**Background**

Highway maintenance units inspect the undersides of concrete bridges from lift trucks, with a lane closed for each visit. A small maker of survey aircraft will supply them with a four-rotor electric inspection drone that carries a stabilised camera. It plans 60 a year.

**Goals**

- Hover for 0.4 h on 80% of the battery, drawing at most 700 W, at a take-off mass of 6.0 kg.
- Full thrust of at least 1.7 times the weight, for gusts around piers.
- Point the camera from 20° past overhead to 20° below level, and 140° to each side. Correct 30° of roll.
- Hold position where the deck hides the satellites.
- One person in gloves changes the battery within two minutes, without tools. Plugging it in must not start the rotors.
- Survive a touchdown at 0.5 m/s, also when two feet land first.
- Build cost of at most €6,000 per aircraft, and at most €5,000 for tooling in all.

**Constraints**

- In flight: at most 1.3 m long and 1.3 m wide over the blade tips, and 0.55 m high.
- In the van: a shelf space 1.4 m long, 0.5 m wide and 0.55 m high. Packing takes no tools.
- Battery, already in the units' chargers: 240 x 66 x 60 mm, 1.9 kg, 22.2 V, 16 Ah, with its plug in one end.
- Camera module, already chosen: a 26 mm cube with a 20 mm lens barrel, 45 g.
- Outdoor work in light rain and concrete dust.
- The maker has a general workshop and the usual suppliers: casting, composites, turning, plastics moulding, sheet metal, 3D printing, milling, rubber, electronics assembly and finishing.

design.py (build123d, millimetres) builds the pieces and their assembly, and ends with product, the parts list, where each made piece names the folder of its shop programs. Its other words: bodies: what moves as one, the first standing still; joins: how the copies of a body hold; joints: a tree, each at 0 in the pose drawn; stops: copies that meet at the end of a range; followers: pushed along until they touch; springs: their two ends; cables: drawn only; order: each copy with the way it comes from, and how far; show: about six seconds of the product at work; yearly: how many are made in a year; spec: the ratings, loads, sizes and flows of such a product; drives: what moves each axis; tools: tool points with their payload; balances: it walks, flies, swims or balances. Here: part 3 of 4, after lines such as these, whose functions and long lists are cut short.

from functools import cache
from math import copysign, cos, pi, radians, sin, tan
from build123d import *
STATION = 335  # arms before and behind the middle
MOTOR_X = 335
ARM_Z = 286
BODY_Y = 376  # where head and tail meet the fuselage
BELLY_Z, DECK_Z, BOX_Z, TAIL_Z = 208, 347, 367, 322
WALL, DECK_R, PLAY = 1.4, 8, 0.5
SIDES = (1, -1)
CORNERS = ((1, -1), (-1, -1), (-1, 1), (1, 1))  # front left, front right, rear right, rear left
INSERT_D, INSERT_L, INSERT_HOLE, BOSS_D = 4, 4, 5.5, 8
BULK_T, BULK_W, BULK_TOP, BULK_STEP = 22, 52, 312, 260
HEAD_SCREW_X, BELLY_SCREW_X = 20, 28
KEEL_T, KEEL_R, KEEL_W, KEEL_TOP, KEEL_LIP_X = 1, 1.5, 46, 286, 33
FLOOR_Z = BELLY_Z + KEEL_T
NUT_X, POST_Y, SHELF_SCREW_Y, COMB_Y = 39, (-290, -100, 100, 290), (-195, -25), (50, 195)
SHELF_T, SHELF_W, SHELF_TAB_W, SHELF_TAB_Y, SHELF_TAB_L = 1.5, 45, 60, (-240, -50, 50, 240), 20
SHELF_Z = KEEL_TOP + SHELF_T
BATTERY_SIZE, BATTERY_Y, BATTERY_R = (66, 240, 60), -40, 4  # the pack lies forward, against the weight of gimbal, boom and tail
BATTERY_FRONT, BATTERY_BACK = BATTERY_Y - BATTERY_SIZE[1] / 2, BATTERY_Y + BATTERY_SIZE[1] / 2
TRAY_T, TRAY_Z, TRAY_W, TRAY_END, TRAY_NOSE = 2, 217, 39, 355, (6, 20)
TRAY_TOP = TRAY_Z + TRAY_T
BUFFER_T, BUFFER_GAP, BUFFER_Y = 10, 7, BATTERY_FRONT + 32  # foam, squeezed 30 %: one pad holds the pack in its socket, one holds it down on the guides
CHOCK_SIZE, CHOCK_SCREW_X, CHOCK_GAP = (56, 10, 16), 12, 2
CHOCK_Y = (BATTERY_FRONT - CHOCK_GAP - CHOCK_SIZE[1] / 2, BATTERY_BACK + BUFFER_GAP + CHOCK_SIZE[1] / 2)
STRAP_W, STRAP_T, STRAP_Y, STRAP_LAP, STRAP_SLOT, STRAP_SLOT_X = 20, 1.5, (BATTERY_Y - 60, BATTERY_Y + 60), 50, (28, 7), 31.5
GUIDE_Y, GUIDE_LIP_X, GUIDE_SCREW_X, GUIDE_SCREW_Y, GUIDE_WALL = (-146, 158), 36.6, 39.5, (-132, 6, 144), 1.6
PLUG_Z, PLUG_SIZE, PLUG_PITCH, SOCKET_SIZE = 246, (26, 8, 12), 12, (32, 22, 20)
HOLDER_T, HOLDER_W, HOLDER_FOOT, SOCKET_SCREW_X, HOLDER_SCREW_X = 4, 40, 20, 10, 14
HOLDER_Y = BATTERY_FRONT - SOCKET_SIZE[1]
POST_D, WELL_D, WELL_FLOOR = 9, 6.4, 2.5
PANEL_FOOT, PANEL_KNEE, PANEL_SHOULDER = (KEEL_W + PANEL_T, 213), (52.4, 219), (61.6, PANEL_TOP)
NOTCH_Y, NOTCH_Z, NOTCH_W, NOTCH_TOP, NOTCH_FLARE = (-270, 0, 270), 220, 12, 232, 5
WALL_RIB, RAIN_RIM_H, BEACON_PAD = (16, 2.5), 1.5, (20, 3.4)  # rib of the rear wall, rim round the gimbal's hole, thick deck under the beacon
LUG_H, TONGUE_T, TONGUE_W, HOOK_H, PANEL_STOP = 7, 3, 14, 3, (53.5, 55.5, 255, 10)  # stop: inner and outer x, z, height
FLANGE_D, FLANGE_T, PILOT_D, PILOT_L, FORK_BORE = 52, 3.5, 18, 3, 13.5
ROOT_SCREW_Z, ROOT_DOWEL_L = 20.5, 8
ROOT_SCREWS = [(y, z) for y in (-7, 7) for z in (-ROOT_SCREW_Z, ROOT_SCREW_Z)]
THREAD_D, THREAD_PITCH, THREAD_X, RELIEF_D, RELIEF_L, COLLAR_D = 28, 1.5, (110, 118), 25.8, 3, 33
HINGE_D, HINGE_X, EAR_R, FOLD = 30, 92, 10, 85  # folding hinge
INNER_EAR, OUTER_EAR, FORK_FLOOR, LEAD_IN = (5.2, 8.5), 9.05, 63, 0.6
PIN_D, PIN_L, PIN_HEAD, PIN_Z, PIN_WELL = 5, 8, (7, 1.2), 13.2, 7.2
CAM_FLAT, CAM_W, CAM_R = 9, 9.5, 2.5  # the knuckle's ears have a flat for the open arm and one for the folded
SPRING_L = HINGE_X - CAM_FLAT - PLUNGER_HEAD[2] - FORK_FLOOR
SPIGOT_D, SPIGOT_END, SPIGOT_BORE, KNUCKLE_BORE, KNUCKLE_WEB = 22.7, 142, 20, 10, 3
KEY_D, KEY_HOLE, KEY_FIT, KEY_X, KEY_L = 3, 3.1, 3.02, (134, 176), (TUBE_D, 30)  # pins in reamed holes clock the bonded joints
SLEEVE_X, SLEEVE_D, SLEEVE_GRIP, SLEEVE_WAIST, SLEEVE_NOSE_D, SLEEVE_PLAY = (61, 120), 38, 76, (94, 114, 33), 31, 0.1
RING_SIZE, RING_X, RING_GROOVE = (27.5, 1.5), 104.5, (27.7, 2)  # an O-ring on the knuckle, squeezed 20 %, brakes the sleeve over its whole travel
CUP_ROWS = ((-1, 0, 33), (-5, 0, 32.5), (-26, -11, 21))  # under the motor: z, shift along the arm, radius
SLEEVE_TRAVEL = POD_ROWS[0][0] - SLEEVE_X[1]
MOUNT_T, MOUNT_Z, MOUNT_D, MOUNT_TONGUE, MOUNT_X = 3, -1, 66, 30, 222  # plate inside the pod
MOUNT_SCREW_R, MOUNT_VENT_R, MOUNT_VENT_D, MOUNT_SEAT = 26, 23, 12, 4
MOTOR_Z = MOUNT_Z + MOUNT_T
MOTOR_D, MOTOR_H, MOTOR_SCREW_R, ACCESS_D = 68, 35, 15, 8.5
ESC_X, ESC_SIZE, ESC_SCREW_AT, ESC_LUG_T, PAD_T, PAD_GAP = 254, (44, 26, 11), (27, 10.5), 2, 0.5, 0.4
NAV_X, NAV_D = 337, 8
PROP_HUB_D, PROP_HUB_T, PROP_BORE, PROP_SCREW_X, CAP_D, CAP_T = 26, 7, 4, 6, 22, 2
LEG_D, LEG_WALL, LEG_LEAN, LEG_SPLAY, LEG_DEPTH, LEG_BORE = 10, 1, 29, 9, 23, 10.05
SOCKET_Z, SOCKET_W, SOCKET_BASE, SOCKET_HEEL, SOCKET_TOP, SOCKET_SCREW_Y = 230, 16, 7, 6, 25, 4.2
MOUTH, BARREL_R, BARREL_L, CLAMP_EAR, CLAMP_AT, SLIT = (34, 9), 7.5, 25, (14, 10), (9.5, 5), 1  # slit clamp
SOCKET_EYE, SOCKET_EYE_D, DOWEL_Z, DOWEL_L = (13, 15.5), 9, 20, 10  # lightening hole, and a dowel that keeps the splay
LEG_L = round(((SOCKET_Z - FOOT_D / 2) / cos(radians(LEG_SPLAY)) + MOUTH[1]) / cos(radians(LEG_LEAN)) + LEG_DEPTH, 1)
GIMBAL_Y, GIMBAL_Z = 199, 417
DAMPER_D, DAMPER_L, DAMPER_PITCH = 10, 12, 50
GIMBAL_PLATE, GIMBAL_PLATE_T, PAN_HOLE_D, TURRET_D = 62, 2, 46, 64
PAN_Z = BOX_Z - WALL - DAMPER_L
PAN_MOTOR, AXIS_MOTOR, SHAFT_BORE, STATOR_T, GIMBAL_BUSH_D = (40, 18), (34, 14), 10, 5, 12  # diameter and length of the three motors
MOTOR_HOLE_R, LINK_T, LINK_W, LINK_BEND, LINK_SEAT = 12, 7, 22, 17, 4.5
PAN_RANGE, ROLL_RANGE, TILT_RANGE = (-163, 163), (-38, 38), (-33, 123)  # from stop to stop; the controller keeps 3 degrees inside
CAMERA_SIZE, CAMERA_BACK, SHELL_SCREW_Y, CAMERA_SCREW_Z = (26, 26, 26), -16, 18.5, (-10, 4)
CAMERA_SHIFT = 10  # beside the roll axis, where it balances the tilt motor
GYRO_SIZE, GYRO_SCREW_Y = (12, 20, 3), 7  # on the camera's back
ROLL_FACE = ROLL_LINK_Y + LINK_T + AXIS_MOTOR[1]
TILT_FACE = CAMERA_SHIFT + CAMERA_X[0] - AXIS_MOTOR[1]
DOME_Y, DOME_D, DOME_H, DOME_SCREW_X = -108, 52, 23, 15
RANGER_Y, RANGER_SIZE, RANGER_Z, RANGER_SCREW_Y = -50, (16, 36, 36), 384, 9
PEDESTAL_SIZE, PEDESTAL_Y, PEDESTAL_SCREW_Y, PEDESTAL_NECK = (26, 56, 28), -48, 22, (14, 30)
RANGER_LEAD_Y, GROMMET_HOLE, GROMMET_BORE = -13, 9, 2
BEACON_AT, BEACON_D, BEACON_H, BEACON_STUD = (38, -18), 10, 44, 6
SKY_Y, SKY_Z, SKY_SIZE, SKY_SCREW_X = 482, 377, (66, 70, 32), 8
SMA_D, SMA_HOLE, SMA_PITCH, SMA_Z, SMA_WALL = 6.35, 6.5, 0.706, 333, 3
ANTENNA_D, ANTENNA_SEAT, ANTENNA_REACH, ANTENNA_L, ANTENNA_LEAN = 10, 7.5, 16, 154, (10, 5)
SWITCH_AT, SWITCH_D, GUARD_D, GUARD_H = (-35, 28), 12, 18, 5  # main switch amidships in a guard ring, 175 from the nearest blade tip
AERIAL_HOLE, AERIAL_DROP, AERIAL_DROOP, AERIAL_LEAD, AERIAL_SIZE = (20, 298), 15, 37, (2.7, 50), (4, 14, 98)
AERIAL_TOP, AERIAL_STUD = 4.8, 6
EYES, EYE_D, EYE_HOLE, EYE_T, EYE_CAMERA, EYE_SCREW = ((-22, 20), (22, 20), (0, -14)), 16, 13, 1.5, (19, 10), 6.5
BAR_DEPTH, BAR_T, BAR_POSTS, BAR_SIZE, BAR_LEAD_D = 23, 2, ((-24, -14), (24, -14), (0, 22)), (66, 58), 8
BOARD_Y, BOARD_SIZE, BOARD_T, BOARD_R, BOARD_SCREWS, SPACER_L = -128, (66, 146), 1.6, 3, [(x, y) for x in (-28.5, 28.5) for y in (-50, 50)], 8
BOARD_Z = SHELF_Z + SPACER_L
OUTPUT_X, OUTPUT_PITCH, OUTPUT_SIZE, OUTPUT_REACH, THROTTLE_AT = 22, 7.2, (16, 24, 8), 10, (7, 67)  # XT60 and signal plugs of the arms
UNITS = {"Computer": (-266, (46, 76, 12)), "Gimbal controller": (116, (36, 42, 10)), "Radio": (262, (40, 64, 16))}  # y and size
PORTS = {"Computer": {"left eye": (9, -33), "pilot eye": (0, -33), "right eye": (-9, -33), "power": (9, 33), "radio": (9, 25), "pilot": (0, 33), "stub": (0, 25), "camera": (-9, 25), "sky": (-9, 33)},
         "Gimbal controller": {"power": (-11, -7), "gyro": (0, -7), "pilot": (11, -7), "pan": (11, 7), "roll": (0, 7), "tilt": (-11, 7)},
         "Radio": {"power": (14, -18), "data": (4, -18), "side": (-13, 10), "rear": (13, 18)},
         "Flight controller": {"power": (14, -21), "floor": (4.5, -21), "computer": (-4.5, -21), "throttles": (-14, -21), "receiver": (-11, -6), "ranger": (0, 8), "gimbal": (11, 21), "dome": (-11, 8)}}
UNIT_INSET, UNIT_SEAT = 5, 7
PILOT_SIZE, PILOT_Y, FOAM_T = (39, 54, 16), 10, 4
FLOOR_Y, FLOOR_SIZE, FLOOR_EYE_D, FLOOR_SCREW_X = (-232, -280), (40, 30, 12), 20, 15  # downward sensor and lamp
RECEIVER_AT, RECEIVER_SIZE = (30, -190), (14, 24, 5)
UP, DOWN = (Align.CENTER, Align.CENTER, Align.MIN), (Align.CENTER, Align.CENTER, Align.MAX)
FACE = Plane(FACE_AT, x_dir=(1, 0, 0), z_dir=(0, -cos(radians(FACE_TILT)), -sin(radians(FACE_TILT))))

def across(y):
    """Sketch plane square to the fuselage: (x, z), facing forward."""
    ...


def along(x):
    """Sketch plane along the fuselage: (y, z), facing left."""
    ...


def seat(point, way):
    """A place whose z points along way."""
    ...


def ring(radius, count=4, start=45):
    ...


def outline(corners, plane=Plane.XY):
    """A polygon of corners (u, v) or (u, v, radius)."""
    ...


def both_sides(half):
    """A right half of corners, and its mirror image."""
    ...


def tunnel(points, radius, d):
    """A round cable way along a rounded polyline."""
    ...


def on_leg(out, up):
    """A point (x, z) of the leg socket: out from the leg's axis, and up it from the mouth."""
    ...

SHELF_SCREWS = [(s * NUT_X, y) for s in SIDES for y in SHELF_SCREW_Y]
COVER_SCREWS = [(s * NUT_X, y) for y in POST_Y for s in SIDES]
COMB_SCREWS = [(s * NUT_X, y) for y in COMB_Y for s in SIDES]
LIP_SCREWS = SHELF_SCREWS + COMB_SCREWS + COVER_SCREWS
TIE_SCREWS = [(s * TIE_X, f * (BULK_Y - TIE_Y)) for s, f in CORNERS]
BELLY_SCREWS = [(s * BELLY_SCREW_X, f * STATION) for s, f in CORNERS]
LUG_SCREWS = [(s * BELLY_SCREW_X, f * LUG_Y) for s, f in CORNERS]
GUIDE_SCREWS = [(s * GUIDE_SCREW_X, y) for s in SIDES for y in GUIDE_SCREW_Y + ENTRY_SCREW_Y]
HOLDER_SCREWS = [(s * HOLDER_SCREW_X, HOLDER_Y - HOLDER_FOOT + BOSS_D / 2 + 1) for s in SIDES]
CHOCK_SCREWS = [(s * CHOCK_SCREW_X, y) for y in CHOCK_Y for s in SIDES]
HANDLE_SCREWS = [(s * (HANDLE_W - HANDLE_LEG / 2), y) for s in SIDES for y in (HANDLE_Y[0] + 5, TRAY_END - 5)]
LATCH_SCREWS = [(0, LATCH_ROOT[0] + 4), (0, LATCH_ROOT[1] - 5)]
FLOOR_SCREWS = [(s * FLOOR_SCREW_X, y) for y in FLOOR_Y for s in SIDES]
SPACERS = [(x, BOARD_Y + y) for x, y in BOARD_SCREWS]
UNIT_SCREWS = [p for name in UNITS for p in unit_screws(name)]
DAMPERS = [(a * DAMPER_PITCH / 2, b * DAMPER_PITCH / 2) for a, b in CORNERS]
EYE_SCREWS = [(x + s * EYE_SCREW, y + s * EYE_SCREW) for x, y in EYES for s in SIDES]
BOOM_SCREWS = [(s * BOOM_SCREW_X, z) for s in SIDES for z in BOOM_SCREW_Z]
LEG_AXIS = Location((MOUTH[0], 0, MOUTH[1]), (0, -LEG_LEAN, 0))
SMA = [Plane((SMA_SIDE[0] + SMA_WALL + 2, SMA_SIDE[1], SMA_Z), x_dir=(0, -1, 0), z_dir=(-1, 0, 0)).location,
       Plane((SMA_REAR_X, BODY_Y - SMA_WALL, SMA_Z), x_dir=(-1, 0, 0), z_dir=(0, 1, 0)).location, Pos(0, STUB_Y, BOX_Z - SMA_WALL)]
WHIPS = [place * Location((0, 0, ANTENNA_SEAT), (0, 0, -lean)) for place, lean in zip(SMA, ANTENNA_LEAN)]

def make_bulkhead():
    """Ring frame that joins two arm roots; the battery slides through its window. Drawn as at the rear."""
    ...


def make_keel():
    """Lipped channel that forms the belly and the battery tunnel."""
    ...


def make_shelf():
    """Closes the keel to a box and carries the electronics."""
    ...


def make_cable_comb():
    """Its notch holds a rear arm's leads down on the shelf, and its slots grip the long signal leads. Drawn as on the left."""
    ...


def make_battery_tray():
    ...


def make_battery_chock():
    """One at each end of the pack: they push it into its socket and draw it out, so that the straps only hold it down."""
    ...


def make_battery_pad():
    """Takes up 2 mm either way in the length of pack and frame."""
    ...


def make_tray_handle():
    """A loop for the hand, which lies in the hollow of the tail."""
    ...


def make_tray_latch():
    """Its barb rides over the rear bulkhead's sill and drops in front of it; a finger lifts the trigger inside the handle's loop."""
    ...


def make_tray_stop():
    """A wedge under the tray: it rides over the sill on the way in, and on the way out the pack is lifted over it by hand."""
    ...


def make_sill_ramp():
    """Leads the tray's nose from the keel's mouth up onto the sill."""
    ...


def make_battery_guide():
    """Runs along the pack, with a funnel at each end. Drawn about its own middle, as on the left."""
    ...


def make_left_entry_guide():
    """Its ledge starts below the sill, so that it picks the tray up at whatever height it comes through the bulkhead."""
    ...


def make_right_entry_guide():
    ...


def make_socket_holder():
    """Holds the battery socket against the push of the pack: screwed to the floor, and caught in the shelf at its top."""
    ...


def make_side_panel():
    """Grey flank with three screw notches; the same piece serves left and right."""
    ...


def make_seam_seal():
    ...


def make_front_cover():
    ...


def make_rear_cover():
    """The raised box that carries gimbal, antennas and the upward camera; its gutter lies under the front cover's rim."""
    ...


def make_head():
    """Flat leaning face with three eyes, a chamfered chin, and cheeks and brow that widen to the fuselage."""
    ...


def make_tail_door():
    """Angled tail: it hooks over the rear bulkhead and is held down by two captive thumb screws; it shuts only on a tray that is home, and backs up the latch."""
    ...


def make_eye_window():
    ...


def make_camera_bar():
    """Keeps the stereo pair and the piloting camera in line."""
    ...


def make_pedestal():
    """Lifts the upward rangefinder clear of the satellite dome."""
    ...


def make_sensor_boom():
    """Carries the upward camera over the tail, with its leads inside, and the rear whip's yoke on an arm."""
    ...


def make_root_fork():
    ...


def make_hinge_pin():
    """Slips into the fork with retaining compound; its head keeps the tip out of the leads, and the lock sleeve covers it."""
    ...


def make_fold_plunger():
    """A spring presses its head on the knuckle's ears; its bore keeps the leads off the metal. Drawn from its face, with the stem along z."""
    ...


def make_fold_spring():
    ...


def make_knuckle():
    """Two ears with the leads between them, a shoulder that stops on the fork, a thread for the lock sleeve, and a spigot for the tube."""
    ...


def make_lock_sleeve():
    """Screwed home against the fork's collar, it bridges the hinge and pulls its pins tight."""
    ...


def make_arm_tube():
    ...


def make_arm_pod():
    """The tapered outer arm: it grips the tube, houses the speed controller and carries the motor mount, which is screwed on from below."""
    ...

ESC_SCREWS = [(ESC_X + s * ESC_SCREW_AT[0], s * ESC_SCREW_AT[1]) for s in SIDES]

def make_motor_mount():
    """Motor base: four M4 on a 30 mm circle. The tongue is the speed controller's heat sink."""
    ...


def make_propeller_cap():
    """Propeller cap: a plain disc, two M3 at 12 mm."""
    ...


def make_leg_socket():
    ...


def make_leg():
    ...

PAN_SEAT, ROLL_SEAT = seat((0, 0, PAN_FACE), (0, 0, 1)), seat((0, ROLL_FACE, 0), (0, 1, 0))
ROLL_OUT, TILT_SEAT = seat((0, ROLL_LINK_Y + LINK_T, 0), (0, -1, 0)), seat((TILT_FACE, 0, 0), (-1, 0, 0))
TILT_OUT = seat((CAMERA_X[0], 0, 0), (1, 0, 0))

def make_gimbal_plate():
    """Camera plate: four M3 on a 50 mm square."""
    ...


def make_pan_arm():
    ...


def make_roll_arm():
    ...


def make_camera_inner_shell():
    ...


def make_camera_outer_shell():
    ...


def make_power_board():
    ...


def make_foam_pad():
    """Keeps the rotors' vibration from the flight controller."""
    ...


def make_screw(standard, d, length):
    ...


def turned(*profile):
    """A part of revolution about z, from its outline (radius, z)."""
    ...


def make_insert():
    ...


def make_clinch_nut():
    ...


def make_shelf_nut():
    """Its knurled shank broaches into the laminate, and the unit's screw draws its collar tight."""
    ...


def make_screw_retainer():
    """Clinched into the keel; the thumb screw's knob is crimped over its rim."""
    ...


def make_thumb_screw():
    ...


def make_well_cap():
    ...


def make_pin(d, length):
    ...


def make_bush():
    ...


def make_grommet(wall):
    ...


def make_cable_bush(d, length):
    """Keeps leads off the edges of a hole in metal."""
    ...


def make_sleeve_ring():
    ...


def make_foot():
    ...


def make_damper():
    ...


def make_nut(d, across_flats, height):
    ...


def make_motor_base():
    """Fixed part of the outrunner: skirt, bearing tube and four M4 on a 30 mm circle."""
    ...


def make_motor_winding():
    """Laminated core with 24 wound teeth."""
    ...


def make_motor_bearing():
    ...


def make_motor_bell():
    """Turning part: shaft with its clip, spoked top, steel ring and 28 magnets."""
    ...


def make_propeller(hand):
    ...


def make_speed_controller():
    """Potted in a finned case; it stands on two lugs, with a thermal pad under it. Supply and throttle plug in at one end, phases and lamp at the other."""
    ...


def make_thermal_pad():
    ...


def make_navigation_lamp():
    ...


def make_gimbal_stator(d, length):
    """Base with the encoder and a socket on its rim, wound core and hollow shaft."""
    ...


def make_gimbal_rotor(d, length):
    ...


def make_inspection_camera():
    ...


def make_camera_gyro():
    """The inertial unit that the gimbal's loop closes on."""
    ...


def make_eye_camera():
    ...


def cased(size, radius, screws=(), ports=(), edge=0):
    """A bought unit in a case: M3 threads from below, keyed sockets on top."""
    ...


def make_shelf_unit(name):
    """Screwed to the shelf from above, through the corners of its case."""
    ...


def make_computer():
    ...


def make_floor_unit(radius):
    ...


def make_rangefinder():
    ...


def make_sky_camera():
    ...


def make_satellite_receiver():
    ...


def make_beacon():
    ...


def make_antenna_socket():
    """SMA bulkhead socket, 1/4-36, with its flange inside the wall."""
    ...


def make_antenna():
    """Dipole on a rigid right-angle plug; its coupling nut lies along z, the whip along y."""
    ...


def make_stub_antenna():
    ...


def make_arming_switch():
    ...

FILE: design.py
def make_aerial():
    """Flat dipole that trails under the tail on a stiff coaxial stub."""
    (width, breadth, length), (d, reach) = AERIAL_SIZE, AERIAL_LEAD
    aft = Vector(0, cos(radians(AERIAL_DROOP)), -sin(radians(AERIAL_DROOP)))
    knee = Vector(0, 0, -AERIAL_DROP)
    with BuildPart() as aerial:
        add(turned((0, AERIAL_TOP), (AERIAL_STUD / 2, AERIAL_TOP), (AERIAL_STUD / 2, 0), (5, 0), (5, -2), (d / 2 + 0.5, -6), (0, -6)))
        add(tunnel([(0, 0, -2), knee, knee + aft * (reach + 2)], 12, d))
        blade = outline(both_sides([(d / 2 + 0.5, 0), (2.5, length / 4), (breadth / 2, length * 0.6, 30), (breadth / 2 - 2, length, 3)]), Plane.YZ)
        extrude(Plane(knee + aft * reach, x_dir=(1, 0, 0), z_dir=aft) * blade, width / 2, both=True)
    return aerial.part


def make_battery():
    with BuildPart() as battery:
        Box(*BATTERY_SIZE, align=UP)
        fillet(battery.edges().group_by(Axis.Z)[-1], BATTERY_R)
        with Locations((0, -BATTERY_SIZE[1] / 2, PLUG_Z - TRAY_TOP)):
            Box(*PLUG_SIZE, align=(Align.CENTER, Align.MAX, Align.CENTER))
        chamfer(battery.edges().group_by(Axis.Y)[0], 1.5)
    return battery.part


def make_battery_socket():
    with BuildPart() as socket:
        Box(*SOCKET_SIZE, align=(Align.CENTER, Align.MIN, Align.CENTER))
        with Locations((0, SOCKET_SIZE[1], 0)):
            Box(*(v + 0.2 for v in PLUG_SIZE), align=(Align.CENTER, Align.MAX, Align.CENTER), mode=Mode.SUBTRACT)
        with Locations(*(seat((s * SOCKET_SCREW_X, 0, 0), (0, 1, 0)) for s in SIDES)):
            Hole(1.5, 5)
    return socket.part


def make_strap():
    """Through two slots of the tray, and closed on top of the pack."""
    half, top, slot = BATTERY_SIZE[0] / 2, TRAY_T + BATTERY_SIZE[2], STRAP_SLOT_X - STRAP_SLOT[1] / 2
    loop = lambda t: outline(both_sides([(slot + t / 5, -t), (half + t, TRAY_T - t / 1.5), (half + t, top + t, BATTERY_R + t)]), Plane.XZ)
    with BuildPart() as band:
        extrude(loop(STRAP_T), STRAP_W / 2, both=True)
        extrude(loop(0), STRAP_W, both=True, mode=Mode.SUBTRACT)
        with Locations((0, 0, top + STRAP_T)):
            Box(STRAP_LAP, STRAP_W, STRAP_T, align=UP)
    return band.part


def make_arm_plug():
    """XT60 board socket with the arm's plug in it."""
    width, length, height = OUTPUT_SIZE
    with BuildPart() as plug:
        extrude(outline([(-width / 2, 0), (width / 2 - 2.5, 0), (width / 2, 2.5), (width / 2, height - 2.5), (width / 2 - 2.5, height), (-width / 2, height)], across(OUTPUT_REACH)), length)
    return plug.part


# ================================================================ places
ARMS = [Location((0, f * STATION, ARM_Z), (0, 0, 90 - 90 * s)) for s, f in CORNERS]
HINGES = [arm * Rot(90 - 90 * s, 0, 0) for arm, (s, _) in zip(ARMS, CORNERS)]  # turned over on the right, so that all four fold aft
MOUNTS = [arm * Pos(0, 0, MOUNT_Z) for arm in ARMS]
MOTORS = [arm * Pos(MOTOR_X, 0, MOTOR_Z) for arm in ARMS]
HUBS = [motor * Pos(0, 0, MOTOR_H) for motor in MOTORS]
SOCKETS = [Pos(s * KEEL_W, f * STATION, SOCKET_Z) * Rot(f * LEG_SPLAY, 0, 0) * Rot(0, 0, 90 - 90 * s) for s, f in CORNERS]
LEGS = [socket * LEG_AXIS * Pos(0, 0, LEG_DEPTH) for socket in SOCKETS]
OUTPUTS = [Location((s * OUTPUT_X, BOARD_Y + f * BOARD_SIZE[1] / 2, BOARD_Z + BOARD_T), (0, 0, 90 - 90 * f)) for s, f in CORNERS]
GIMBAL = Pos(0, GIMBAL_Y, GIMBAL_Z)
CAMERA = GIMBAL * Pos(CAMERA_SHIFT, 0, 0)
TURN_OVER = Rot(180, 0, 0)
AXES = [Location((0, GIMBAL_Y, PAN_Z), (0, 0, -90)), GIMBAL * Plane((0, ROLL_FACE, 0), x_dir=(0, 0, -1), z_dir=(0, -1, 0)).location, GIMBAL * along(TILT_FACE).location]  # pan, roll and tilt motors, sockets on x
BAR = FACE.location * Pos(0, 0, -BAR_DEPTH)
SMA_GRIP = (SMA_WALL + 2, SMA_WALL, SMA_WALL)
SWITCH = Pos(*SWITCH_AT, DECK_Z)
X, Y, Z = Vector(1, 0, 0), Vector(0, 1, 0), Vector(0, 0, 1)


def above(points, z, frame=Location()):
    return [frame * Pos(x, y, z) for x, y in points]


def below(points, z, frame=Location()):
    return [place * TURN_OVER for place in above(points, z, frame)]


def way(place):
    return place.z_axis.direction


def spot(place, *point):
    return (place * Pos(*point)).position


# Screws by their job: standard, size, length, and where their heads bear.
# Those in metal threads go in with medium threadlocker, which is no join of its own
SCREWS = {
    "Belly screw": ("ISO7380", 3, 5, below(BELLY_SCREWS, BELLY_Z)),
    "Guide screw": ("TAPPING", 2.2, 6.5, below(GUIDE_SCREWS, BELLY_Z)),
    "Chock screw": ("TAPPING", 2.2, 9.5, below(CHOCK_SCREWS, TRAY_Z)),
    "Handle screw": ("TAPPING", 2.2, 9.5, below(HANDLE_SCREWS + LATCH_SCREWS, TRAY_Z)),
    "Floor screw": ("ISO7380", 3, 5, below(FLOOR_SCREWS + HOLDER_SCREWS, BELLY_Z)),
    "Connector screw": ("ISO4762", 3, 8, [seat((s * SOCKET_SCREW_X, HOLDER_Y - HOLDER_T, PLUG_Z), -Y) for s in SIDES]),
    "Unit screw": ("ISO7380", 3, 10, above(UNIT_SCREWS, SHELF_Z + UNIT_SEAT)),
    "Spacer screw": ("ISO7380", 3, 5, below(SPACERS, KEEL_TOP)),
    "Board screw": ("ISO7380", 3, 5, above(SPACERS, BOARD_Z + BOARD_T)),
    "Shelf screw": ("ISO7380", 3, 5, above(SHELF_SCREWS, SHELF_Z)),
    "Tie screw": ("ISO4762", 3, 8, above(TIE_SCREWS, SHELF_Z)),
    "Comb screw": ("ISO4762", 3, 8, above(COMB_SCREWS, SHELF_Z + WELL_FLOOR)),
    "Panel screw": ("ISO7380", 3, 5, [seat((s * PANEL_FOOT[0], y, NOTCH_Z), s * X) for s in SIDES for y in NOTCH_Y]),
    "Socket screw": ("ISO4762", 3, 12, [socket * seat((SOCKET_BASE, s * SOCKET_SCREW_Y, 0), X) for socket in SOCKETS for s in SIDES]),
    "Clamp screw": ("ISO4762", 3, 16, [socket * Plane.XZ.location * Pos(*on_leg(*CLAMP_AT), SOCKET_W / 2) for socket in SOCKETS]),
    "Root screw": ("ISO4762", 4, 12, [arm * seat((BULK_W + FLANGE_T, y, z), X) for arm in ARMS for y, z in ROOT_SCREWS]),
    "Controller screw": ("ISO4762", 2, 5, [place for mount in MOUNTS for place in above(ESC_SCREWS, MOUNT_T + ESC_LUG_T + PAD_GAP, mount)]),
    "Mount screw": ("ISO4762", 3, 8, [place for motor in MOTORS for place in below(ring(MOUNT_SCREW_R), -MOUNT_T - MOUNT_SEAT, motor)]),
    "Motor screw": ("ISO4762", 4, 8, [place for motor in MOTORS for place in below(ring(MOTOR_SCREW_R), -MOUNT_T, motor)]),
    "Propeller screw": ("ISO4762", 3, 14, [hub * Pos(s * PROP_SCREW_X, 0, PROP_HUB_T + CAP_T) for hub in HUBS for s in SIDES]),
    "Eye screw": ("ISO4762", 2, 6, below(EYE_SCREWS, -BAR_T, BAR)),
    "Bar screw": ("ISO7380", 3, 6, below(BAR_POSTS, -BAR_T, BAR)),
    "Head screw": ("ISO7380", 3, 10, above([(s * HEAD_SCREW_X, -STATION) for s in SIDES], BULK_TOP + TONGUE_T)),
    "Chin screw": ("ISO7380", 3, 5, below(LUG_SCREWS[:2], BELLY_Z)),
    "Cover screw": ("ISO4762", 3, 8, above(COVER_SCREWS, SHELF_Z + WELL_FLOOR)),
    "Deck screw": ("ISO7380", 3, 5, below([*((s * DOME_SCREW_X, DOME_Y) for s in SIDES), *((0, PEDESTAL_Y + s * PEDESTAL_SCREW_Y) for s in SIDES)], DECK_Z - WALL)),
    "Rangefinder screw": ("ISO4762", 3, 8, below([(0, RANGER_Y + s * RANGER_SCREW_Y) for s in SIDES], RANGER_Z - 4)),
    "Boom screw": ("ISO7380", 3, 8, [seat((x, BODY_Y - SMA_WALL, z), -Y) for x, z in BOOM_SCREWS]),
    "Sky screw": ("ISO4762", 3, 8, below([(s * SKY_SCREW_X, SKY_Y + 4) for s in SIDES], SKY_Z - 4)),
    "Damper screw": ("ISO7380", 3, 5, above(DAMPERS, DAMPER_L + WALL, AXES[0]) + below(DAMPERS, -GIMBAL_PLATE_T, AXES[0])),
    "Pan base screw": ("ISO4762", 2.5, 6, below(ring(MOTOR_HOLE_R), -GIMBAL_PLATE_T, AXES[0])),
    "Pan arm screw": ("ISO4762", 2.5, 8, [place for end in (PAN_SEAT, ROLL_SEAT) for place in above(ring(MOTOR_HOLE_R), LINK_SEAT, GIMBAL * end)]),
    "Roll arm screw": ("ISO4762", 2.5, 8, [place for end in (ROLL_OUT, TILT_SEAT) for place in above(ring(MOTOR_HOLE_R), LINK_SEAT, GIMBAL * end)]),
    "Tilt screw": ("ISO4762", 2.5, 6, above(ring(MOTOR_HOLE_R), 1.5 * WALL, CAMERA * TILT_OUT)),
    "Camera screw": ("ISO4762", 2, 8, [CAMERA * seat((CAMERA_SIZE[0] / 2 + 4, 0, z), X) for z in CAMERA_SCREW_Z]),
    "Gyro screw": ("ISO4762", 2, 6, below([(0, s * GYRO_SCREW_Y) for s in SIDES], CAMERA_BACK - GYRO_SIZE[2], CAMERA)),
    "Shell screw": ("TAPPING", 2.2, 9.5, [CAMERA * seat((3.5, s * SHELL_SCREW_Y, 0), X) for s in SIDES]),
}
# Heat-set inserts by the piece that they sit in.
INSERTS = {
    "Head insert": below(LUG_SCREWS[:2], FLOOR_Z) + below(BAR_POSTS, 0, BAR),
    "Tail insert": below(LUG_SCREWS[2:], FLOOR_Z),
    "Holder insert": below(HOLDER_SCREWS, FLOOR_Z),
    "Pedestal insert": below([(0, PEDESTAL_Y + s * PEDESTAL_SCREW_Y) for s in SIDES], DECK_Z),
    "Boom insert": [seat((x, BODY_Y, z), -Y) for x, z in BOOM_SCREWS],
}
CLINCH_NUTS = below(LIP_SCREWS, KEEL_TOP - KEEL_T) + [seat((s * (KEEL_W - KEEL_T), y, NOTCH_Z), -s * X) for s in SIDES for y in NOTCH_Y]
PINS = [hinge * Plane((HINGE_X, 0, s * PIN_Z), x_dir=-s * Z, z_dir=X).location for hinge in HINGES for s in SIDES]
PLUNGERS = [arm * Plane((HINGE_X - CAM_FLAT, 0, 0), x_dir=Y, z_dir=-X).location for arm in ARMS]
THUMB_SCREWS = below(LUG_SCREWS[2:], BELLY_Z)
WELL_CAPS = above(COVER_SCREWS[:4], DECK_Z) + above(COVER_SCREWS[4:], BOX_Z)
BUSHES = [hinge * seat((HINGE_X, 0, s * INNER_EAR[1]), s * Z) for hinge in HINGES for s in SIDES]


def screws(name):
    *size, places = SCREWS[name]
    return [place * make_screw(*size) for place in places]


def copies(part, places):
    return [place * part for place in places]


if __name__ == "__main__":
    bulkhead, panel, guide, insert = make_bulkhead(), make_side_panel(), make_battery_guide(), make_insert()
    assembly = Compound(children=[
        Location() * make_keel(),  # Keel-1
        Location((0, -STATION, 0), (0, 0, 180)) * bulkhead,  # Bulkhead-1
        Location((0, STATION, 0)) * bulkhead,  # Bulkhead-2
        *copies(make_clinch_nut(), CLINCH_NUTS),  # Clinch nut

        Pos(0, 0, KEEL_TOP) * make_shelf(),  # Shelf-1
        *copies(make_shelf_nut(), below(UNIT_SCREWS, KEEL_TOP)),  # Shelf nut
        *copies(make_cable_comb(), [Location((0, y, SHELF_Z), (0, 0, 90 - 90 * s)) for y in COMB_Y for s in SIDES]),  # Cable comb
        *copies(guide, [Location((0, sum(GUIDE_Y) / 2, 0), (0, 0, 90 - 90 * s)) for s in SIDES]),  # Battery guide
        Location() * make_left_entry_guide(),  # Left entry guide-1
        Location() * make_right_entry_guide(),  # Right entry guide-1
        Location() * make_sill_ramp(),  # Sill ramp-1
        Pos(0, 0, TRAY_Z) * make_battery_tray(),  # Battery tray-1
        Location() * make_tray_handle(),  # Tray handle-1
        Location() * make_tray_latch(),  # Tray latch-1
        Location() * make_tray_stop(),  # Tray stop-1
        *copies(make_battery_chock(), [Pos(0, y, TRAY_TOP) for y in CHOCK_Y]),  # Battery chock
        *copies(make_battery_pad(), [across(BATTERY_BACK + BUFFER_GAP).location * Pos(0, TRAY_TOP + CHOCK_SIZE[2] / 2), Pos(0, BUFFER_Y, KEEL_TOP) * TURN_OVER]),  # Battery pad
        Pos(0, BATTERY_Y, TRAY_TOP) * make_battery(),  # Battery-1
        *copies(make_strap(), [Pos(0, y, TRAY_Z) for y in STRAP_Y]),  # Battery strap
        Location() * make_socket_holder(),  # Socket holder-1
        Pos(0, HOLDER_Y, PLUG_Z) * make_battery_socket(),  # Battery socket-1
        Location() * panel,  # Side panel-1
        Rot(0, 0, 180) * panel,  # Side panel-2
        Location() * make_front_cover(),  # Front cover-1
        Location() * make_rear_cover(),  # Rear cover-1
        Location() * make_seam_seal(),  # Seam seal-1
        *copies(make_well_cap(), WELL_CAPS),  # Well cap
        Location() * make_head(),  # Head-1
        Location() * make_tail_door(),  # Tail door-1
        *copies(make_screw_retainer(), THUMB_SCREWS),  # Screw retainer
        *copies(make_thumb_screw(), THUMB_SCREWS),  # Thumb screw
        *copies(make_eye_window(), above(EYES, -EYE_T, FACE.location)),  # Eye window
        BAR * Pos(0, 0, -BAR_T) * make_camera_bar(),  # Camera bar-1
        *copies(make_eye_camera(), above(EYES, 0, BAR)),  # Eye camera
        *copies(make_root_fork(), HINGES),  # Root fork
        *copies(make_knuckle(), HINGES),  # Knuckle
        *copies(make_hinge_pin(), PINS),  # Hinge pin
        *copies(make_bush(), BUSHES),  # Hinge bush
        *copies(make_fold_plunger(), PLUNGERS),  # Fold plunger
        *copies(make_fold_spring(), [arm * seat((FORK_FLOOR, 0, 0), X) for arm in ARMS]),  # Fold spring
        *copies(make_pin(KEY_D, ROOT_DOWEL_L), [arm * seat((BULK_W + FLANGE_T, 0, ROOT_SCREW_Z), -X) for arm in ARMS]),  # Root dowel
        *copies(make_cable_bush(KNUCKLE_BORE - 0.2, 2 * KNUCKLE_WEB), [arm * seat((HINGE_X + EAR_R + 2 * KNUCKLE_WEB, 0, 0), X) for arm in ARMS]),  # Knuckle cable bush
        *copies(make_sleeve_ring(), [arm * seat((RING_X, 0, 0), X) for arm in ARMS]),  # Sleeve ring
        *copies(make_lock_sleeve(), ARMS),  # Lock sleeve
        *copies(make_arm_tube(), ARMS),  # Arm tube
        *copies(make_pin(KEY_D, KEY_L[0]), [arm * Pos(KEY_X[0], 0, -KEY_L[0] / 2) for arm in ARMS]),  # Knuckle pin
        *copies(make_pin(KEY_D, KEY_L[1]), [arm * Pos(KEY_X[1], 0, -KEY_L[1] / 2) for arm in ARMS]),  # Pod pin
        *copies(make_arm_pod(), ARMS),  # Arm pod
        *copies(make_motor_mount(), MOUNTS),  # Motor mount
        *copies(make_thermal_pad(), [mount * Pos(ESC_X, 0, MOUNT_T) for mount in MOUNTS]),  # Thermal pad
        *copies(make_speed_controller(), [mount * Pos(0, 0, MOUNT_T) for mount in MOUNTS]),  # Speed controller
        *copies(make_navigation_lamp(), [arm * Pos(NAV_X, 0, CUP_ROWS[-1][0]) for arm in ARMS]),  # Navigation lamp
        *copies(make_motor_base(), MOTORS),  # Motor stator
        *copies(make_motor_winding(), MOTORS),  # Motor winding
        *copies(make_motor_bearing(), [motor * Pos(0, 0, z) for motor in MOTORS for z in (3, 23)]),  # Motor bearing
        *copies(make_motor_bell(), MOTORS),  # Motor rotor
        *copies(make_propeller(-1), HUBS[0::2]),  # Clockwise propeller
        *copies(make_propeller(1), HUBS[1::2]),  # Anticlockwise propeller
        *copies(make_propeller_cap(), [hub * Pos(0, 0, PROP_HUB_T) for hub in HUBS]),  # Propeller cap
        *copies(make_leg_socket(), SOCKETS),  # Leg socket
        *copies(make_pin(KEY_D, DOWEL_L), [socket * seat((-DOWEL_L / 2, 0, DOWEL_Z), X) for socket in SOCKETS]),  # Leg dowel
        *copies(make_leg(), LEGS),  # Leg
        *copies(make_foot(), [leg * Pos(0, 0, -LEG_L) for leg in LEGS]),  # Foot
        *copies(make_damper(), above(DAMPERS, 0, AXES[0])),  # Damper
        AXES[0] * Pos(0, 0, -GIMBAL_PLATE_T) * make_gimbal_plate(),  # Gimbal plate-1
        AXES[0] * Pos(0, 0, -GIMBAL_PLATE_T) * TURN_OVER * make_cable_bush(GIMBAL_BUSH_D, GIMBAL_PLATE_T),  # Gimbal cable bush-1
        AXES[0] * make_gimbal_stator(*PAN_MOTOR),  # Pan stator-1
        AXES[0] * make_gimbal_rotor(*PAN_MOTOR),  # Pan rotor-1
        GIMBAL * make_pan_arm(),  # Pan arm-1
        *copies(make_gimbal_stator(*AXIS_MOTOR), AXES[1:]),  # Gimbal stator
        *copies(make_gimbal_rotor(*AXIS_MOTOR), AXES[1:]),  # Gimbal rotor
        GIMBAL * make_roll_arm(),  # Roll arm-1
        CAMERA * make_camera_inner_shell(),  # Camera inner shell-1
        CAMERA * make_camera_outer_shell(),  # Camera outer shell-1
        CAMERA * make_inspection_camera(),  # Inspection camera-1
        CAMERA * Pos(0, 0, CAMERA_BACK) * make_camera_gyro(),  # Camera gyro-1
        Pos(0, DOME_Y, DECK_Z) * make_satellite_receiver(),  # Satellite receiver-1
        Pos(0, 0, DECK_Z) * make_pedestal(),  # Pedestal-1
        Pos(0, RANGER_Y, RANGER_Z) * make_rangefinder(),  # Rangefinder-1
        *copies(make_grommet(WALL), [Pos(0, y, DECK_Z - WALL) for y in (RANGER_LEAD_Y, DOME_Y)]),  # Deck grommet
        Pos(*BEACON_AT, DECK_Z) * make_beacon(),  # Beacon-1
        Pos(*BEACON_AT, DECK_Z - BEACON_PAD[1]) * TURN_OVER * make_nut(BEACON_STUD, 10, 3.2),  # Beacon nut-1
        Location() * make_sensor_boom(),  # Sensor boom-1
        Pos(0, SKY_Y, SKY_Z) * make_sky_camera(),  # Sky camera-1
        *copies(make_antenna_socket(), SMA),  # Antenna socket
        *copies(make_nut(SMA_D, 8, 1.8), [place * Pos(0, 0, grip) for place, grip in zip(SMA, SMA_GRIP)]),  # Antenna nut
        *copies(make_antenna(), WHIPS),  # Antenna
        SMA[2] * Pos(0, 0, ANTENNA_SEAT) * make_stub_antenna(),  # Stub antenna-1
        SWITCH * make_arming_switch(),  # Arming switch-1
        SWITCH * Pos(0, 0, -SMA_WALL) * TURN_OVER * make_nut(SWITCH_D, 14, 2),  # Switch nut-1
        Pos(0, BOARD_Y, BOARD_Z) * make_power_board(),  # Power board-1
        *copies(make_nut(3, 5, SPACER_L), above(SPACERS, SHELF_Z)),  # Spacer
        *copies(make_arm_plug(), OUTPUTS),  # Arm plug
        Pos(0, PILOT_Y, SHELF_Z) * make_foam_pad(),  # Foam pad-1
        Pos(0, PILOT_Y, SHELF_Z + FOAM_T) * cased(PILOT_SIZE, 4, ports=PORTS["Flight controller"].values()),  # Flight controller-1
        Pos(0, UNITS["Computer"][0], SHELF_Z) * make_computer(),  # Computer-1
        Pos(0, UNITS["Gimbal controller"][0], SHELF_Z) * make_shelf_unit("Gimbal controller"),  # Gimbal controller-1
        Pos(0, UNITS["Radio"][0], SHELF_Z) * make_shelf_unit("Radio"),  # Radio-1
        Pos(0, FLOOR_Y[0], FLOOR_Z) * make_floor_unit(3),  # Flow sensor-1
        Pos(0, FLOOR_Y[1], FLOOR_Z) * make_floor_unit(12),  # Landing lamp-1
        Pos(*RECEIVER_AT, FLOOR_Z) * cased(RECEIVER_SIZE, 2),  # Receiver-1
        Pos(*AERIAL_HOLE, FLOOR_Z) * make_nut(AERIAL_STUD, 10, 3.2),  # Aerial nut-1
        Pos(*AERIAL_HOLE, BELLY_Z) * make_aerial(),  # Aerial-1
        *copies(insert, INSERTS["Head insert"]),  # Head insert
        *copies(insert, INSERTS["Tail insert"]),  # Tail insert
        *copies(insert, INSERTS["Holder insert"]),  # Holder insert
        *copies(insert, INSERTS["Pedestal insert"]),  # Pedestal insert
        *copies(insert, INSERTS["Boom insert"]),  # Boom insert
        *screws("Belly screw"),  # Belly screw
        *screws("Guide screw"),  # Guide screw
        *screws("Chock screw"),  # Chock screw
        *screws("Handle screw"),  # Handle screw
        *screws("Floor screw"),  # Floor screw
        *screws("Connector screw"),  # Connector screw
        *screws("Unit screw"),  # Unit screw
        *screws("Spacer screw"),  # Spacer screw
        *screws("Board screw"),  # Board screw
        *screws("Shelf screw"),  # Shelf screw
        *screws("Tie screw"),  # Tie screw
        *screws("Comb screw"),  # Comb screw
        *screws("Panel screw"),  # Panel screw
        *screws("Socket screw"),  # Socket screw
        *screws("Clamp screw"),  # Clamp screw
        *screws("Root screw"),  # Root screw
        *screws("Controller screw"),  # Controller screw
        *screws("Mount screw"),  # Mount screw
        *screws("Motor screw"),  # Motor screw
        *screws("Propeller screw"),  # Propeller screw
        *screws("Eye screw"),  # Eye screw
        *screws("Bar screw"),  # Bar screw
        *screws("Head screw"),  # Head screw
        *screws("Chin screw"),  # Chin screw
        *screws("Cover screw"),  # Cover screw
        *screws("Deck screw"),  # Deck screw
        *screws("Rangefinder screw"),  # Rangefinder screw
        *screws("Boom screw"),  # Boom screw
        *screws("Sky screw"),  # Sky screw
        *screws("Damper screw"),  # Damper screw
        *screws("Pan base screw"),  # Pan base screw
        *screws("Pan arm screw"),  # Pan arm screw
        *screws("Roll arm screw"),  # Roll arm screw
        *screws("Tilt screw"),  # Tilt screw
        *screws("Camera screw"),  # Camera screw
        *screws("Gyro screw"),  # Gyro screw
        *screws("Shell screw"),  # Shell screw
    ])


# ================================================================ product
def names(piece, *numbers):
    return [f"{piece}-{n}" for n in numbers]


def share(piece, k, each):
    """The copies of a piece that belong to arm or set k, counted from 0."""
    return names(piece, *range(k * each + 1, (k + 1) * each + 1))


def made(material, finish, **more):
    return {"material": material, "finish": finish, **more}


def bought(name, finish, grams, threads=(), **more):
    return {"bought": name, "finish": finish, "grams": grams, **({"threads": list(threads)} if threads else {}), **more}


def thread(d, start, end, male=False, pitch=None):
    return {"male": male, "d": d, "pitch": pitch or {2: 0.4, 2.5: 0.45, 3: 0.5, 4: 0.7, 6: 1}[d], "from": list(start), "to": list(end)}


def tapped(d, points, z0, z1):
    return [thread(d, (x, y, z0), (x, y, z1)) for x, y in points]


BLACK, ANODISED, CARBON, GREY, NAVY, PALE = "#10141c paint", "#15181f anodised", "#14161b plastic", "#7189a0 paint", "#222d42 paint", "#d5d8e2 plastic"
ALUMINIUM, SHEET, HARD = "aluminium 6061-T6", "aluminium 5052-H32", "aluminium 7075-T6"
OUTRUNNER = "brushless outrunner motor 6010, 300 rpm/V, 22.2 V 30 A, 24 slots 28 poles, with two 696 ball bearings"
PAN_DRIVE = "hollow-shaft brushless gimbal motor 3506, 12 V 0.8 A, 0.1 N m, with two ball bearings and magnetic absolute encoder"
AXIS_DRIVE = "hollow-shaft brushless gimbal motor 2808, 12 V 0.6 A, 0.06 N m, with two ball bearings and magnetic absolute encoder"
PANEL_SCREW = "captive panel screw M3 with knurled knob, spring-loaded, self-clinching"

PIECES = {
    "Keel": made(SHEET, "#737f8c anodised"),
    "Bulkhead": made(ALUMINIUM, ANODISED),
    "Shelf": made("phenolic laminate", CARBON),
    "Battery tray": made("phenolic laminate", CARBON),
    "Battery guide": made("PA12", "dark grey plastic"),
    "Left entry guide": made("PA12", "dark grey plastic"),
    "Right entry guide": made("PA12", "dark grey plastic"),
    "Sill ramp": made("PA12", "dark grey plastic"),
    "Tray handle": made("PA12", "dark grey plastic"),
    "Tray latch": made("PA12", "dark grey plastic"),
    "Tray stop": made("PA12", "dark grey plastic"),
    "Battery pad": made("foam", "dark grey foam"),
    "Battery chock": made("PA12", "dark grey plastic"),
    "Cable comb": made("PA12", "dark grey plastic"),
    "Socket holder": made("PA12", "dark grey plastic"),
    "Side panel": made("ASA", GREY),
    "Front cover": made("PA12", "#555b69 paint"),
    "Rear cover": made("PA12", NAVY),
    "Head": made("PA12", BLACK),
    "Tail door": made("PA12", GREY),
    "Eye window": made("acrylic", "#1b2433 smoked clear"),
    "Camera bar": made(SHEET, ANODISED),
    "Root fork": made(ALUMINIUM, ANODISED),
    "Hinge pin": made("stainless steel 303", "stainless steel"),
    "Fold plunger": made("PA12", "dark grey plastic"),
    "Fold spring": made("spring steel", "zinc steel"),
    "Knuckle": made(ALUMINIUM, ANODISED, threads=[thread(THREAD_D, (THREAD_X[0], 0, 0), (THREAD_X[1], 0, 0), True, THREAD_PITCH)]),
    "Lock sleeve": made(ALUMINIUM, ANODISED, threads=[thread(THREAD_D, (THREAD_X[0], 0, 0), (SLEEVE_X[1], 0, 0), False, THREAD_PITCH)]),
    "Arm tube": made(HARD, ANODISED),
    "Arm pod": made("PA12", BLACK),
    "Motor mount": made(ALUMINIUM, ANODISED),
    "Propeller cap": made(SHEET, ANODISED),
    "Leg socket": made(ALUMINIUM, ANODISED),
    "Leg": made(HARD, ANODISED),
    "Gimbal plate": made(SHEET, ANODISED),
    "Pan arm": made("PA12", "#566072 paint"),
    "Roll arm": made("PA12", "#566072 paint"),
    "Camera inner shell": made("PA12", "#a9b1c4 paint"),
    "Camera outer shell": made("PA12", "#a9b1c4 paint"),
    "Pedestal": made("PA12", "#6d7594 paint"),
    "Sensor boom": made("PA12", NAVY),
    "Foam pad": made("foam", "dark grey foam"),
    "Power board": made("FR4", "green"),
}
PIECES = {name: {"folder": name.lower().replace(" ", "_"), **piece} for name, piece in PIECES.items()} | {
    "Battery": bought("lithium polymer battery pack 6S 22.2 V 16 Ah 15C in a hard case, with protection board, fuse and thermistor", "#2b3a55 plastic", 1900),
    "Battery strap": bought("hook-and-loop battery strap 20 x 300", "black fabric", 5, material="fabric", flexible=True),
    "Battery socket": bought("anti-spark blind-mate battery connector 150 A, with contacts that float 1 mm", "yellow plastic", 22, [thread(3, (s * SOCKET_SCREW_X, 0, 0), (s * SOCKET_SCREW_X, 5, 0)) for s in SIDES]),
    "Eye camera": bought("global-shutter board camera 19 x 19 with M12 lens, USB 5 V 0.7 W", "black plastic", 8, tapped(2, [(s * EYE_SCREW, s * EYE_SCREW) for s in SIDES], 0, 5)),
    "Root dowel": {"bought": f"ISO2338 {KEY_D}x{ROOT_DOWEL_L}", "finish": "stainless steel"},
    "Knuckle pin": {"bought": f"ISO2338 {KEY_D}x{KEY_L[0]}", "finish": "stainless steel"},
    "Pod pin": {"bought": f"ISO2338 {KEY_D}x{KEY_L[1]}", "finish": "blackened steel"},
    "Hinge bush": bought("flanged bronze plain bush 5 x 6 x 3.5", "bronze", 0.5, material="phosphor bronze"),
    "Thermal pad": bought("thermal pad 40 x 26 x 0.5", "light blue rubber", 1, material="silicone"),
    "Speed controller": bought("brushless speed controller 6S 40 A, potted, with active braking, bullet sockets and lamp output", "#8a1f1f paint", 32),
    "Navigation lamp": bought("LED navigation lamp 8 mm, 5 V 0.3 W", "#20242c plastic", 2),
    "Motor stator": bought(OUTRUNNER, BLACK, 34, tapped(4, ring(MOTOR_SCREW_R), 0, 6)),
    "Motor winding": bought(OUTRUNNER, "copper", 82),
    "Motor bearing": bought(OUTRUNNER, "steel", 4),
    "Motor rotor": bought(OUTRUNNER, BLACK, 66, tapped(3, [(s * PROP_SCREW_X, 0) for s in SIDES], MOTOR_H, MOTOR_H - 6)),
    "Clockwise propeller": bought("carbon propeller 20 x 6.5 inch, clockwise", "#33373f plastic", 34),
    "Anticlockwise propeller": bought("carbon propeller 20 x 6.5 inch, anticlockwise", "#33373f plastic", 34),
    "Foot": bought("rubber end cap for 10 mm tube", "black rubber", 1.2, material="rubber EPDM"),
    "Damper": bought("silicone vibration damper 10 x 12, two M3 inserts", "#3b5f9e rubber", 2, [thread(3, (0, 0, 0), (0, 0, 5)), thread(3, (0, 0, DAMPER_L), (0, 0, DAMPER_L - 5))]),
    "Pan stator": bought(PAN_DRIVE, BLACK, 38, tapped(2.5, ring(MOTOR_HOLE_R), 0, 4.5)),
    "Pan rotor": bought(PAN_DRIVE, BLACK, 26, tapped(2.5, ring(MOTOR_HOLE_R), PAN_MOTOR[1], PAN_MOTOR[1] - 4.5)),
    "Gimbal stator": bought(AXIS_DRIVE, BLACK, 24, tapped(2.5, ring(MOTOR_HOLE_R), 0, 4.5)),
    "Gimbal rotor": bought(AXIS_DRIVE, BLACK, 16, tapped(2.5, ring(MOTOR_HOLE_R), AXIS_MOTOR[1], AXIS_MOTOR[1] - 4.5)),
    "Inspection camera": bought("camera module 20 MP with 25 mm lens, 5 V 2 W", "black plastic", 45, [thread(2, (CAMERA_SIZE[0] / 2, 0, z), (CAMERA_SIZE[0] / 2 - 5, 0, z)) for z in CAMERA_SCREW_Z]
                                + tapped(2, [(0, s * GYRO_SCREW_Y) for s in SIDES], CAMERA_BACK, CAMERA_BACK + 5)),
    "Camera gyro": bought("gimbal inertial sensor, three gyros and three accelerometers, 5 V 0.1 W", "black plastic", 2),
    "Satellite receiver": bought("RTK satellite receiver with compass, 5 V 0.8 W", "#262a40 plastic", 38, tapped(3, [(s * DOME_SCREW_X, 0) for s in SIDES], 0, 5)),
    "Rangefinder": bought("laser rangefinder 0.2 to 25 m, 5 V 0.7 W", PALE, 20, tapped(3, [(0, s * RANGER_SCREW_Y) for s in SIDES], 0, 5)),
    "Beacon": bought("LED strobe beacon 12 V 1 W, M6 stud", "#ece8de plastic", 6, [thread(BEACON_STUD, (0, 0, 0), (0, 0, -7), True)], material="PC"),
    "Beacon nut": {"bought": "ISO4035 M6"},
    "Sky camera": bought("upward tracking camera with dimmable LED lamp, 12 V 6 W", "#69778c plastic", 80, tapped(3, [(s * SKY_SCREW_X, 4) for s in SIDES], 0, 5)),
    "Antenna socket": bought("SMA bulkhead socket 1/4-36", "brass", 3, [thread(SMA_D, (0, 0, 0), (0, 0, 13), True, SMA_PITCH)]),
    "Antenna nut": bought("SMA nut 1/4-36", "brass", 0.4, [thread(SMA_D, (0, 0, 0), (0, 0, 1.8), False, SMA_PITCH)]),
    "Antenna": bought("dipole antenna 1.4 GHz with rigid right-angle SMA plug", "#4c535c plastic", 14, [thread(SMA_D, (0, 0, 0), (0, 0, 5.5), False, SMA_PITCH)]),
    "Stub antenna": bought("stub antenna 2.4 GHz with SMA plug", "#a9b1c4 plastic", 5, [thread(SMA_D, (0, 0, 0), (0, 0, 5.5), False, SMA_PITCH)]),
    "Arming switch": bought("momentary push button switch 12 mm, sealed, gold contacts, 24 V 0.1 A", "red plastic", 6, [thread(SWITCH_D, (0, 0, 0), (0, 0, -14), True, 0.75)]),
    "Switch nut": bought("panel nut M12 x 0.75", "steel", 1, [thread(SWITCH_D, (0, 0, 0), (0, 0, 2), False, 0.75)]),
    "Spacer": bought("hexagon spacer M3 x 8, aluminium", "aluminium", 0.3, [thread(3, (0, 0, 0), (0, 0, SPACER_L))], material=ALUMINIUM),
    "Arm plug": bought("XT60PW board socket with XT60 plug, 60 A", "yellow plastic", 7),
    "Flight controller": bought("flight controller with two inertial units and barometer, 5 V 2 W", "#d8722c plastic", 40),
    "Computer": bought("mapping computer with heat sink and fan, 12 V 15 W", "#3a3f47 paint", 85),
    "Gimbal controller": bought("three-axis gimbal controller with motor drivers, 12 V 4 A", "#1f5a3a plastic", 20),
    "Radio": bought("video and data radio 1.4 GHz, 12 V 6 W", "#5a606a paint", 50),
    "Flow sensor": bought("downward rangefinder with flow camera, 5 V 0.5 W", "black plastic", 12, tapped(3, [(s * FLOOR_SCREW_X, 0) for s in SIDES], 0, 5)),
    "Landing lamp": bought("LED lamp 12 V 3 W", "aluminium", 16, tapped(3, [(s * FLOOR_SCREW_X, 0) for s in SIDES], 0, 5), material=ALUMINIUM),
    "Receiver": bought("control receiver 900 MHz, 5 V 0.3 W", "black plastic", 3),
    "Aerial": bought("flat dipole aerial 900 MHz on a coaxial stub, M6 stud", PALE, 6, [thread(AERIAL_STUD, (0, 0, 0), (0, 0, AERIAL_TOP), True)]),
    "Aerial nut": {"bought": "ISO4035 M6"},
    "Deck grommet": bought("slit rubber grommet 9 x 1.4 for 2 mm cable", "black rubber", 0.4, material="rubber EPDM"),
    "Seam seal": bought("self-adhesive closed-cell foam sealing tape 5 x 2", "black foam", 0.4, material="foam"),
    "Well cap": bought("rubber blanking plug 6.4", "black rubber", 0.2, material="rubber EPDM"),
    "Knuckle cable bush": bought("slit nylon cable bush 10 x 6", "black plastic", 0.2, material="PA6"),
    "Gimbal cable bush": bought("slit nylon cable bush 12 x 2", "black plastic", 0.1, material="PA6"),
    "Shelf nut": bought("broaching nut M3 for laminate", "steel", 0.3, [thread(3, (0, 0, 0.1 - SHELF_T), (0, 0, 1.5))]),
    "Screw retainer": bought(PANEL_SCREW, "blackened steel", 1.5),
    "Thumb screw": bought(PANEL_SCREW, "blackened steel", 2.5, [thread(3, (0, 0, 0), (0, 0, -5), True)]),
    "Sleeve ring": {"bought": f"ORING {RING_SIZE[0]}x{RING_SIZE[1]}", "material": "rubber EPDM"},
    "Leg dowel": {"bought": f"ISO2338 {KEY_D}x{DOWEL_L}", "finish": "stainless steel"},
    "Clinch nut": {"bought": "CLINCH M3"},
    **{name: {"bought": f"INSERT M3x{INSERT_L}"} for name in INSERTS},
    **{name: {"bought": f"{standard} {'M' * (standard != 'TAPPING')}{d}x{length}", "finish": "blackened steel"} for name, (standard, d, length, _) in SCREWS.items()},
}

QUARTERS = ("front left", "front right", "rear right", "rear left")
PROPELLERS = ("Clockwise propeller-1", "Anticlockwise propeller-1", "Clockwise propeller-2", "Anticlockwise propeller-2")
ARM_PIECES = {"Knuckle": 1, "Knuckle cable bush": 1, "Hinge bush": 2, "Sleeve ring": 1, "Arm tube": 1, "Knuckle pin": 1, "Pod pin": 1, "Arm pod": 1, "Motor mount": 1, "Mount screw": 4, "Thermal pad": 1,
              "Speed controller": 1, "Controller screw": 2, "Navigation lamp": 1, "Motor stator": 1, "Motor winding": 1, "Motor bearing": 2, "Motor screw": 4}
BODIES = {"frame": ["Keel-1"],
          "pan": ["Pan rotor-1", "Pan arm-1", "Gimbal stator-1", *share("Pan arm screw", 0, 8)],
          "roll": ["Gimbal rotor-1", "Roll arm-1", "Gimbal stator-2", *share("Roll arm screw", 0, 8)],
          "camera": ["Gimbal rotor-2", "Camera inner shell-1", "Camera outer shell-1", "Inspection camera-1", "Camera gyro-1", *share("Gyro screw", 0, 2), *share("Tilt screw", 0, 4),
                     *share("Camera screw", 0, 2), *share("Shell screw", 0, 2)]}
CENTRE = [0, GIMBAL_Y, GIMBAL_Z]
JOINTS = [{"name": "pan", "type": "hinge", "on": "frame", "moves": "pan", "at": [0, GIMBAL_Y, PAN_Z], "axis": Z, "range": PAN_RANGE},
          {"name": "roll", "type": "hinge", "on": "pan", "moves": "roll", "at": CENTRE, "axis": Y, "range": ROLL_RANGE},
          {"name": "tilt", "type": "hinge", "on": "roll", "moves": "camera", "at": CENTRE, "axis": X, "range": TILT_RANGE}]  # from beyond the zenith to below the horizon
DRIVES = [{"joint": "pan", "by": ["Pan stator-1", "Pan rotor-1"], "rated": 0.1, "peak": 0.2, "speed": 90},
          {"joint": "roll", "by": ["Gimbal stator-1", "Gimbal rotor-1"], "rated": 0.06, "peak": 0.1, "speed": 90},
          {"joint": "tilt", "by": ["Gimbal stator-2", "Gimbal rotor-2"], "rated": 0.06, "peak": 0.1, "speed": 90}]
JOINS = [*([nut, "Keel-1", "press"] for nut in share("Clinch nut", 0, len(CLINCH_NUTS)) + share("Screw retainer", 0, 2)),
         *([nut, "Shelf-1", "press"] for nut in share("Shelf nut", 0, len(UNIT_SCREWS))),
         *([cap, cover, "press"] for k, cover in enumerate(("Front cover-1", "Rear cover-1")) for cap in share("Well cap", k, 4)),
         *([insert, host, "press"] for name, host in (("Head insert", "Head-1"), ("Tail insert", "Tail door-1"), ("Holder insert", "Socket holder-1"), ("Pedestal insert", "Pedestal-1"),
                                                      ("Boom insert", "Sensor boom-1")) for insert in share(name, 0, len(INSERTS[name]))),
         *([window, "Head-1", "glue"] for window in share("Eye window", 0, 3)),
         *([plug, "Power board-1", "solder"] for plug in share("Arm plug", 0, 4)),
         *([strap, piece, "tie"] for strap in share("Battery strap", 0, 2) for piece in ("Battery-1", "Battery tray-1")),
         ["Foam pad-1", "Shelf-1", "glue"], ["Flight controller-1", "Foam pad-1", "glue"], ["Receiver-1", "Keel-1", "glue"],
         ["Battery pad-1", "Battery chock-2", "glue"], ["Battery pad-2", "Shelf-1", "glue"], ["Sill ramp-1", "Keel-1", "glue"], ["Tray stop-1", "Battery tray-1", "glue"],
         ["Tray latch-1", "Bulkhead-2", "snap"], ["Seam seal-1", "Rear cover-1", "glue"],
         *([grommet, "Front cover-1", "snap"] for grommet in share("Deck grommet", 0, 2)), ["Gimbal cable bush-1", "Gimbal plate-1", "glue"]]
STOPS = [{"joint": joint, "at": at, "between": between} for joint, travel, between in (("pan", PAN_RANGE, ["Pan arm-1", "Rear cover-1"]), ("roll", ROLL_RANGE, ["Roll arm-1", "Pan arm-1"]),
                                                                                       ("tilt", TILT_RANGE, ["Camera inner shell-1", "Roll arm-1"])) for at in travel]
FOLLOWERS, SPRINGS = [], []
# It locks the open arm. The sprung plunger holds an unlocked arm, open or folded, against its weight and its motor's torque.
UNLOCKED = SLEEVE_TRAVEL / THREAD_PITCH * 360
for k, (quarter, (side, fore)) in enumerate(zip(QUARTERS, CORNERS)):
    n, arm = k + 1, f"{quarter} arm"
    BODIES[arm] = [copy for piece, each in ARM_PIECES.items() for copy in share(piece, k, each)]
    BODIES[f"{quarter} sleeve"] = [f"Lock sleeve-{n}"]
    BODIES[f"{quarter} plunger"] = [f"Fold plunger-{n}"]
    BODIES[f"{quarter} rotor"] = [f"Motor rotor-{n}", PROPELLERS[k], f"Propeller cap-{n}", *share("Propeller screw", k, 2)]
    JOINTS += [{"name": f"{quarter} fold", "type": "hinge", "on": "frame", "moves": arm, "at": spot(ARMS[k], HINGE_X, 0, 0), "axis": side * Z, "range": [0, FOLD],
                "after": {f"{quarter} lock": UNLOCKED}, "holds_by": [f"Fold plunger-{n}", f"Knuckle-{n}"]},
               {"name": f"{quarter} detent", "type": "slide", "on": "frame", "moves": f"{quarter} plunger", "at": PLUNGERS[k].position, "axis": -side * X, "range": [0, CAM_R]},
               {"name": f"{quarter} lock", "type": "screw", "on": arm, "moves": f"{quarter} sleeve", "at": spot(ARMS[k], HINGE_X, 0, 0), "axis": side * X, "pitch": THREAD_PITCH,
                "range": [0, UNLOCKED], "comes_out": True, "holds_by": [f"Sleeve ring-{n}", f"Lock sleeve-{n}"]},
               {"name": f"{quarter} rotor", "type": "hinge", "on": arm, "moves": f"{quarter} rotor", "at": HUBS[k].position, "axis": side * fore * Z}]
    STOPS += [{"joint": f"{quarter} fold", "at": at, "between": [f"Knuckle-{n}", f"Root fork-{n}"]} for at in (0, FOLD)]
    FOLLOWERS += [{"joint": f"{quarter} detent", "between": [f"Fold plunger-{n}", f"Knuckle-{n}"], "toward": -1}]
    SPRINGS += [{"copy": f"Fold spring-{n}", "from": ["frame", spot(ARMS[k], FORK_FLOOR, 0, 0)], "to": [f"{quarter} plunger", spot(ARMS[k], FORK_FLOOR + SPRING_L, 0, 0)]}]
    DRIVES += [{"joint": f"{quarter} rotor", "by": [f"Motor stator-{n}", f"Motor rotor-{n}"], "rated": 0.5, "peak": 0.9, "speed": 5500 * 6}]
    JOINS += [*([pin, f"Root fork-{n}", "glue"] for pin in share("Hinge pin", k, 2)), *([bush, f"Knuckle-{n}", "press"] for bush in share("Hinge bush", k, 2)),
              [f"Root dowel-{n}", f"Bulkhead-{1 + (fore > 0)}", "press"], [f"Knuckle cable bush-{n}", f"Knuckle-{n}", "glue"],
              [f"Knuckle-{n}", f"Arm tube-{n}", "glue"], [f"Arm pod-{n}", f"Arm tube-{n}", "glue"], [f"Knuckle pin-{n}", f"Knuckle-{n}", "press"], [f"Pod pin-{n}", f"Arm pod-{n}", "glue"],
              [f"Thermal pad-{n}", f"Motor mount-{n}", "glue"], [f"Navigation lamp-{n}", f"Arm pod-{n}", "glue"],
              [f"Leg dowel-{n}", f"Leg socket-{n}", "press"], [f"Leg-{n}", f"Leg socket-{n}", "clamp"], [f"Foot-{n}", f"Leg-{n}", "press"]]

# ---------------------------------------------------------------- order of assembly
def put(pieces, direction=None, travel=40):
    pieces = [pieces] if isinstance(pieces, str) else list(pieces)
    return {"put": pieces} if direction is None else {"put": pieces, "from": direction, "travel": travel}


def fit(name, first=1, last=None):
    """Steps that drive screws, or set inserts, along their own axes."""
    places = INSERTS[name] if name in INSERTS else SCREWS[name][3]
    steps = {}
    for n in range(first, (last or len(places)) + 1):
        steps.setdefault(tuple(round(v, 4) for v in way(places[n - 1])), []).append(f"{name}-{n}")
    return [put(pieces, direction, 7 if name in INSERTS else SCREWS[name][2] + 3) for direction, pieces in steps.items()]


def group(name, steps, direction, travel):
    return [{"group": name, "steps": steps}, put(f"@{name}", direction, travel)]
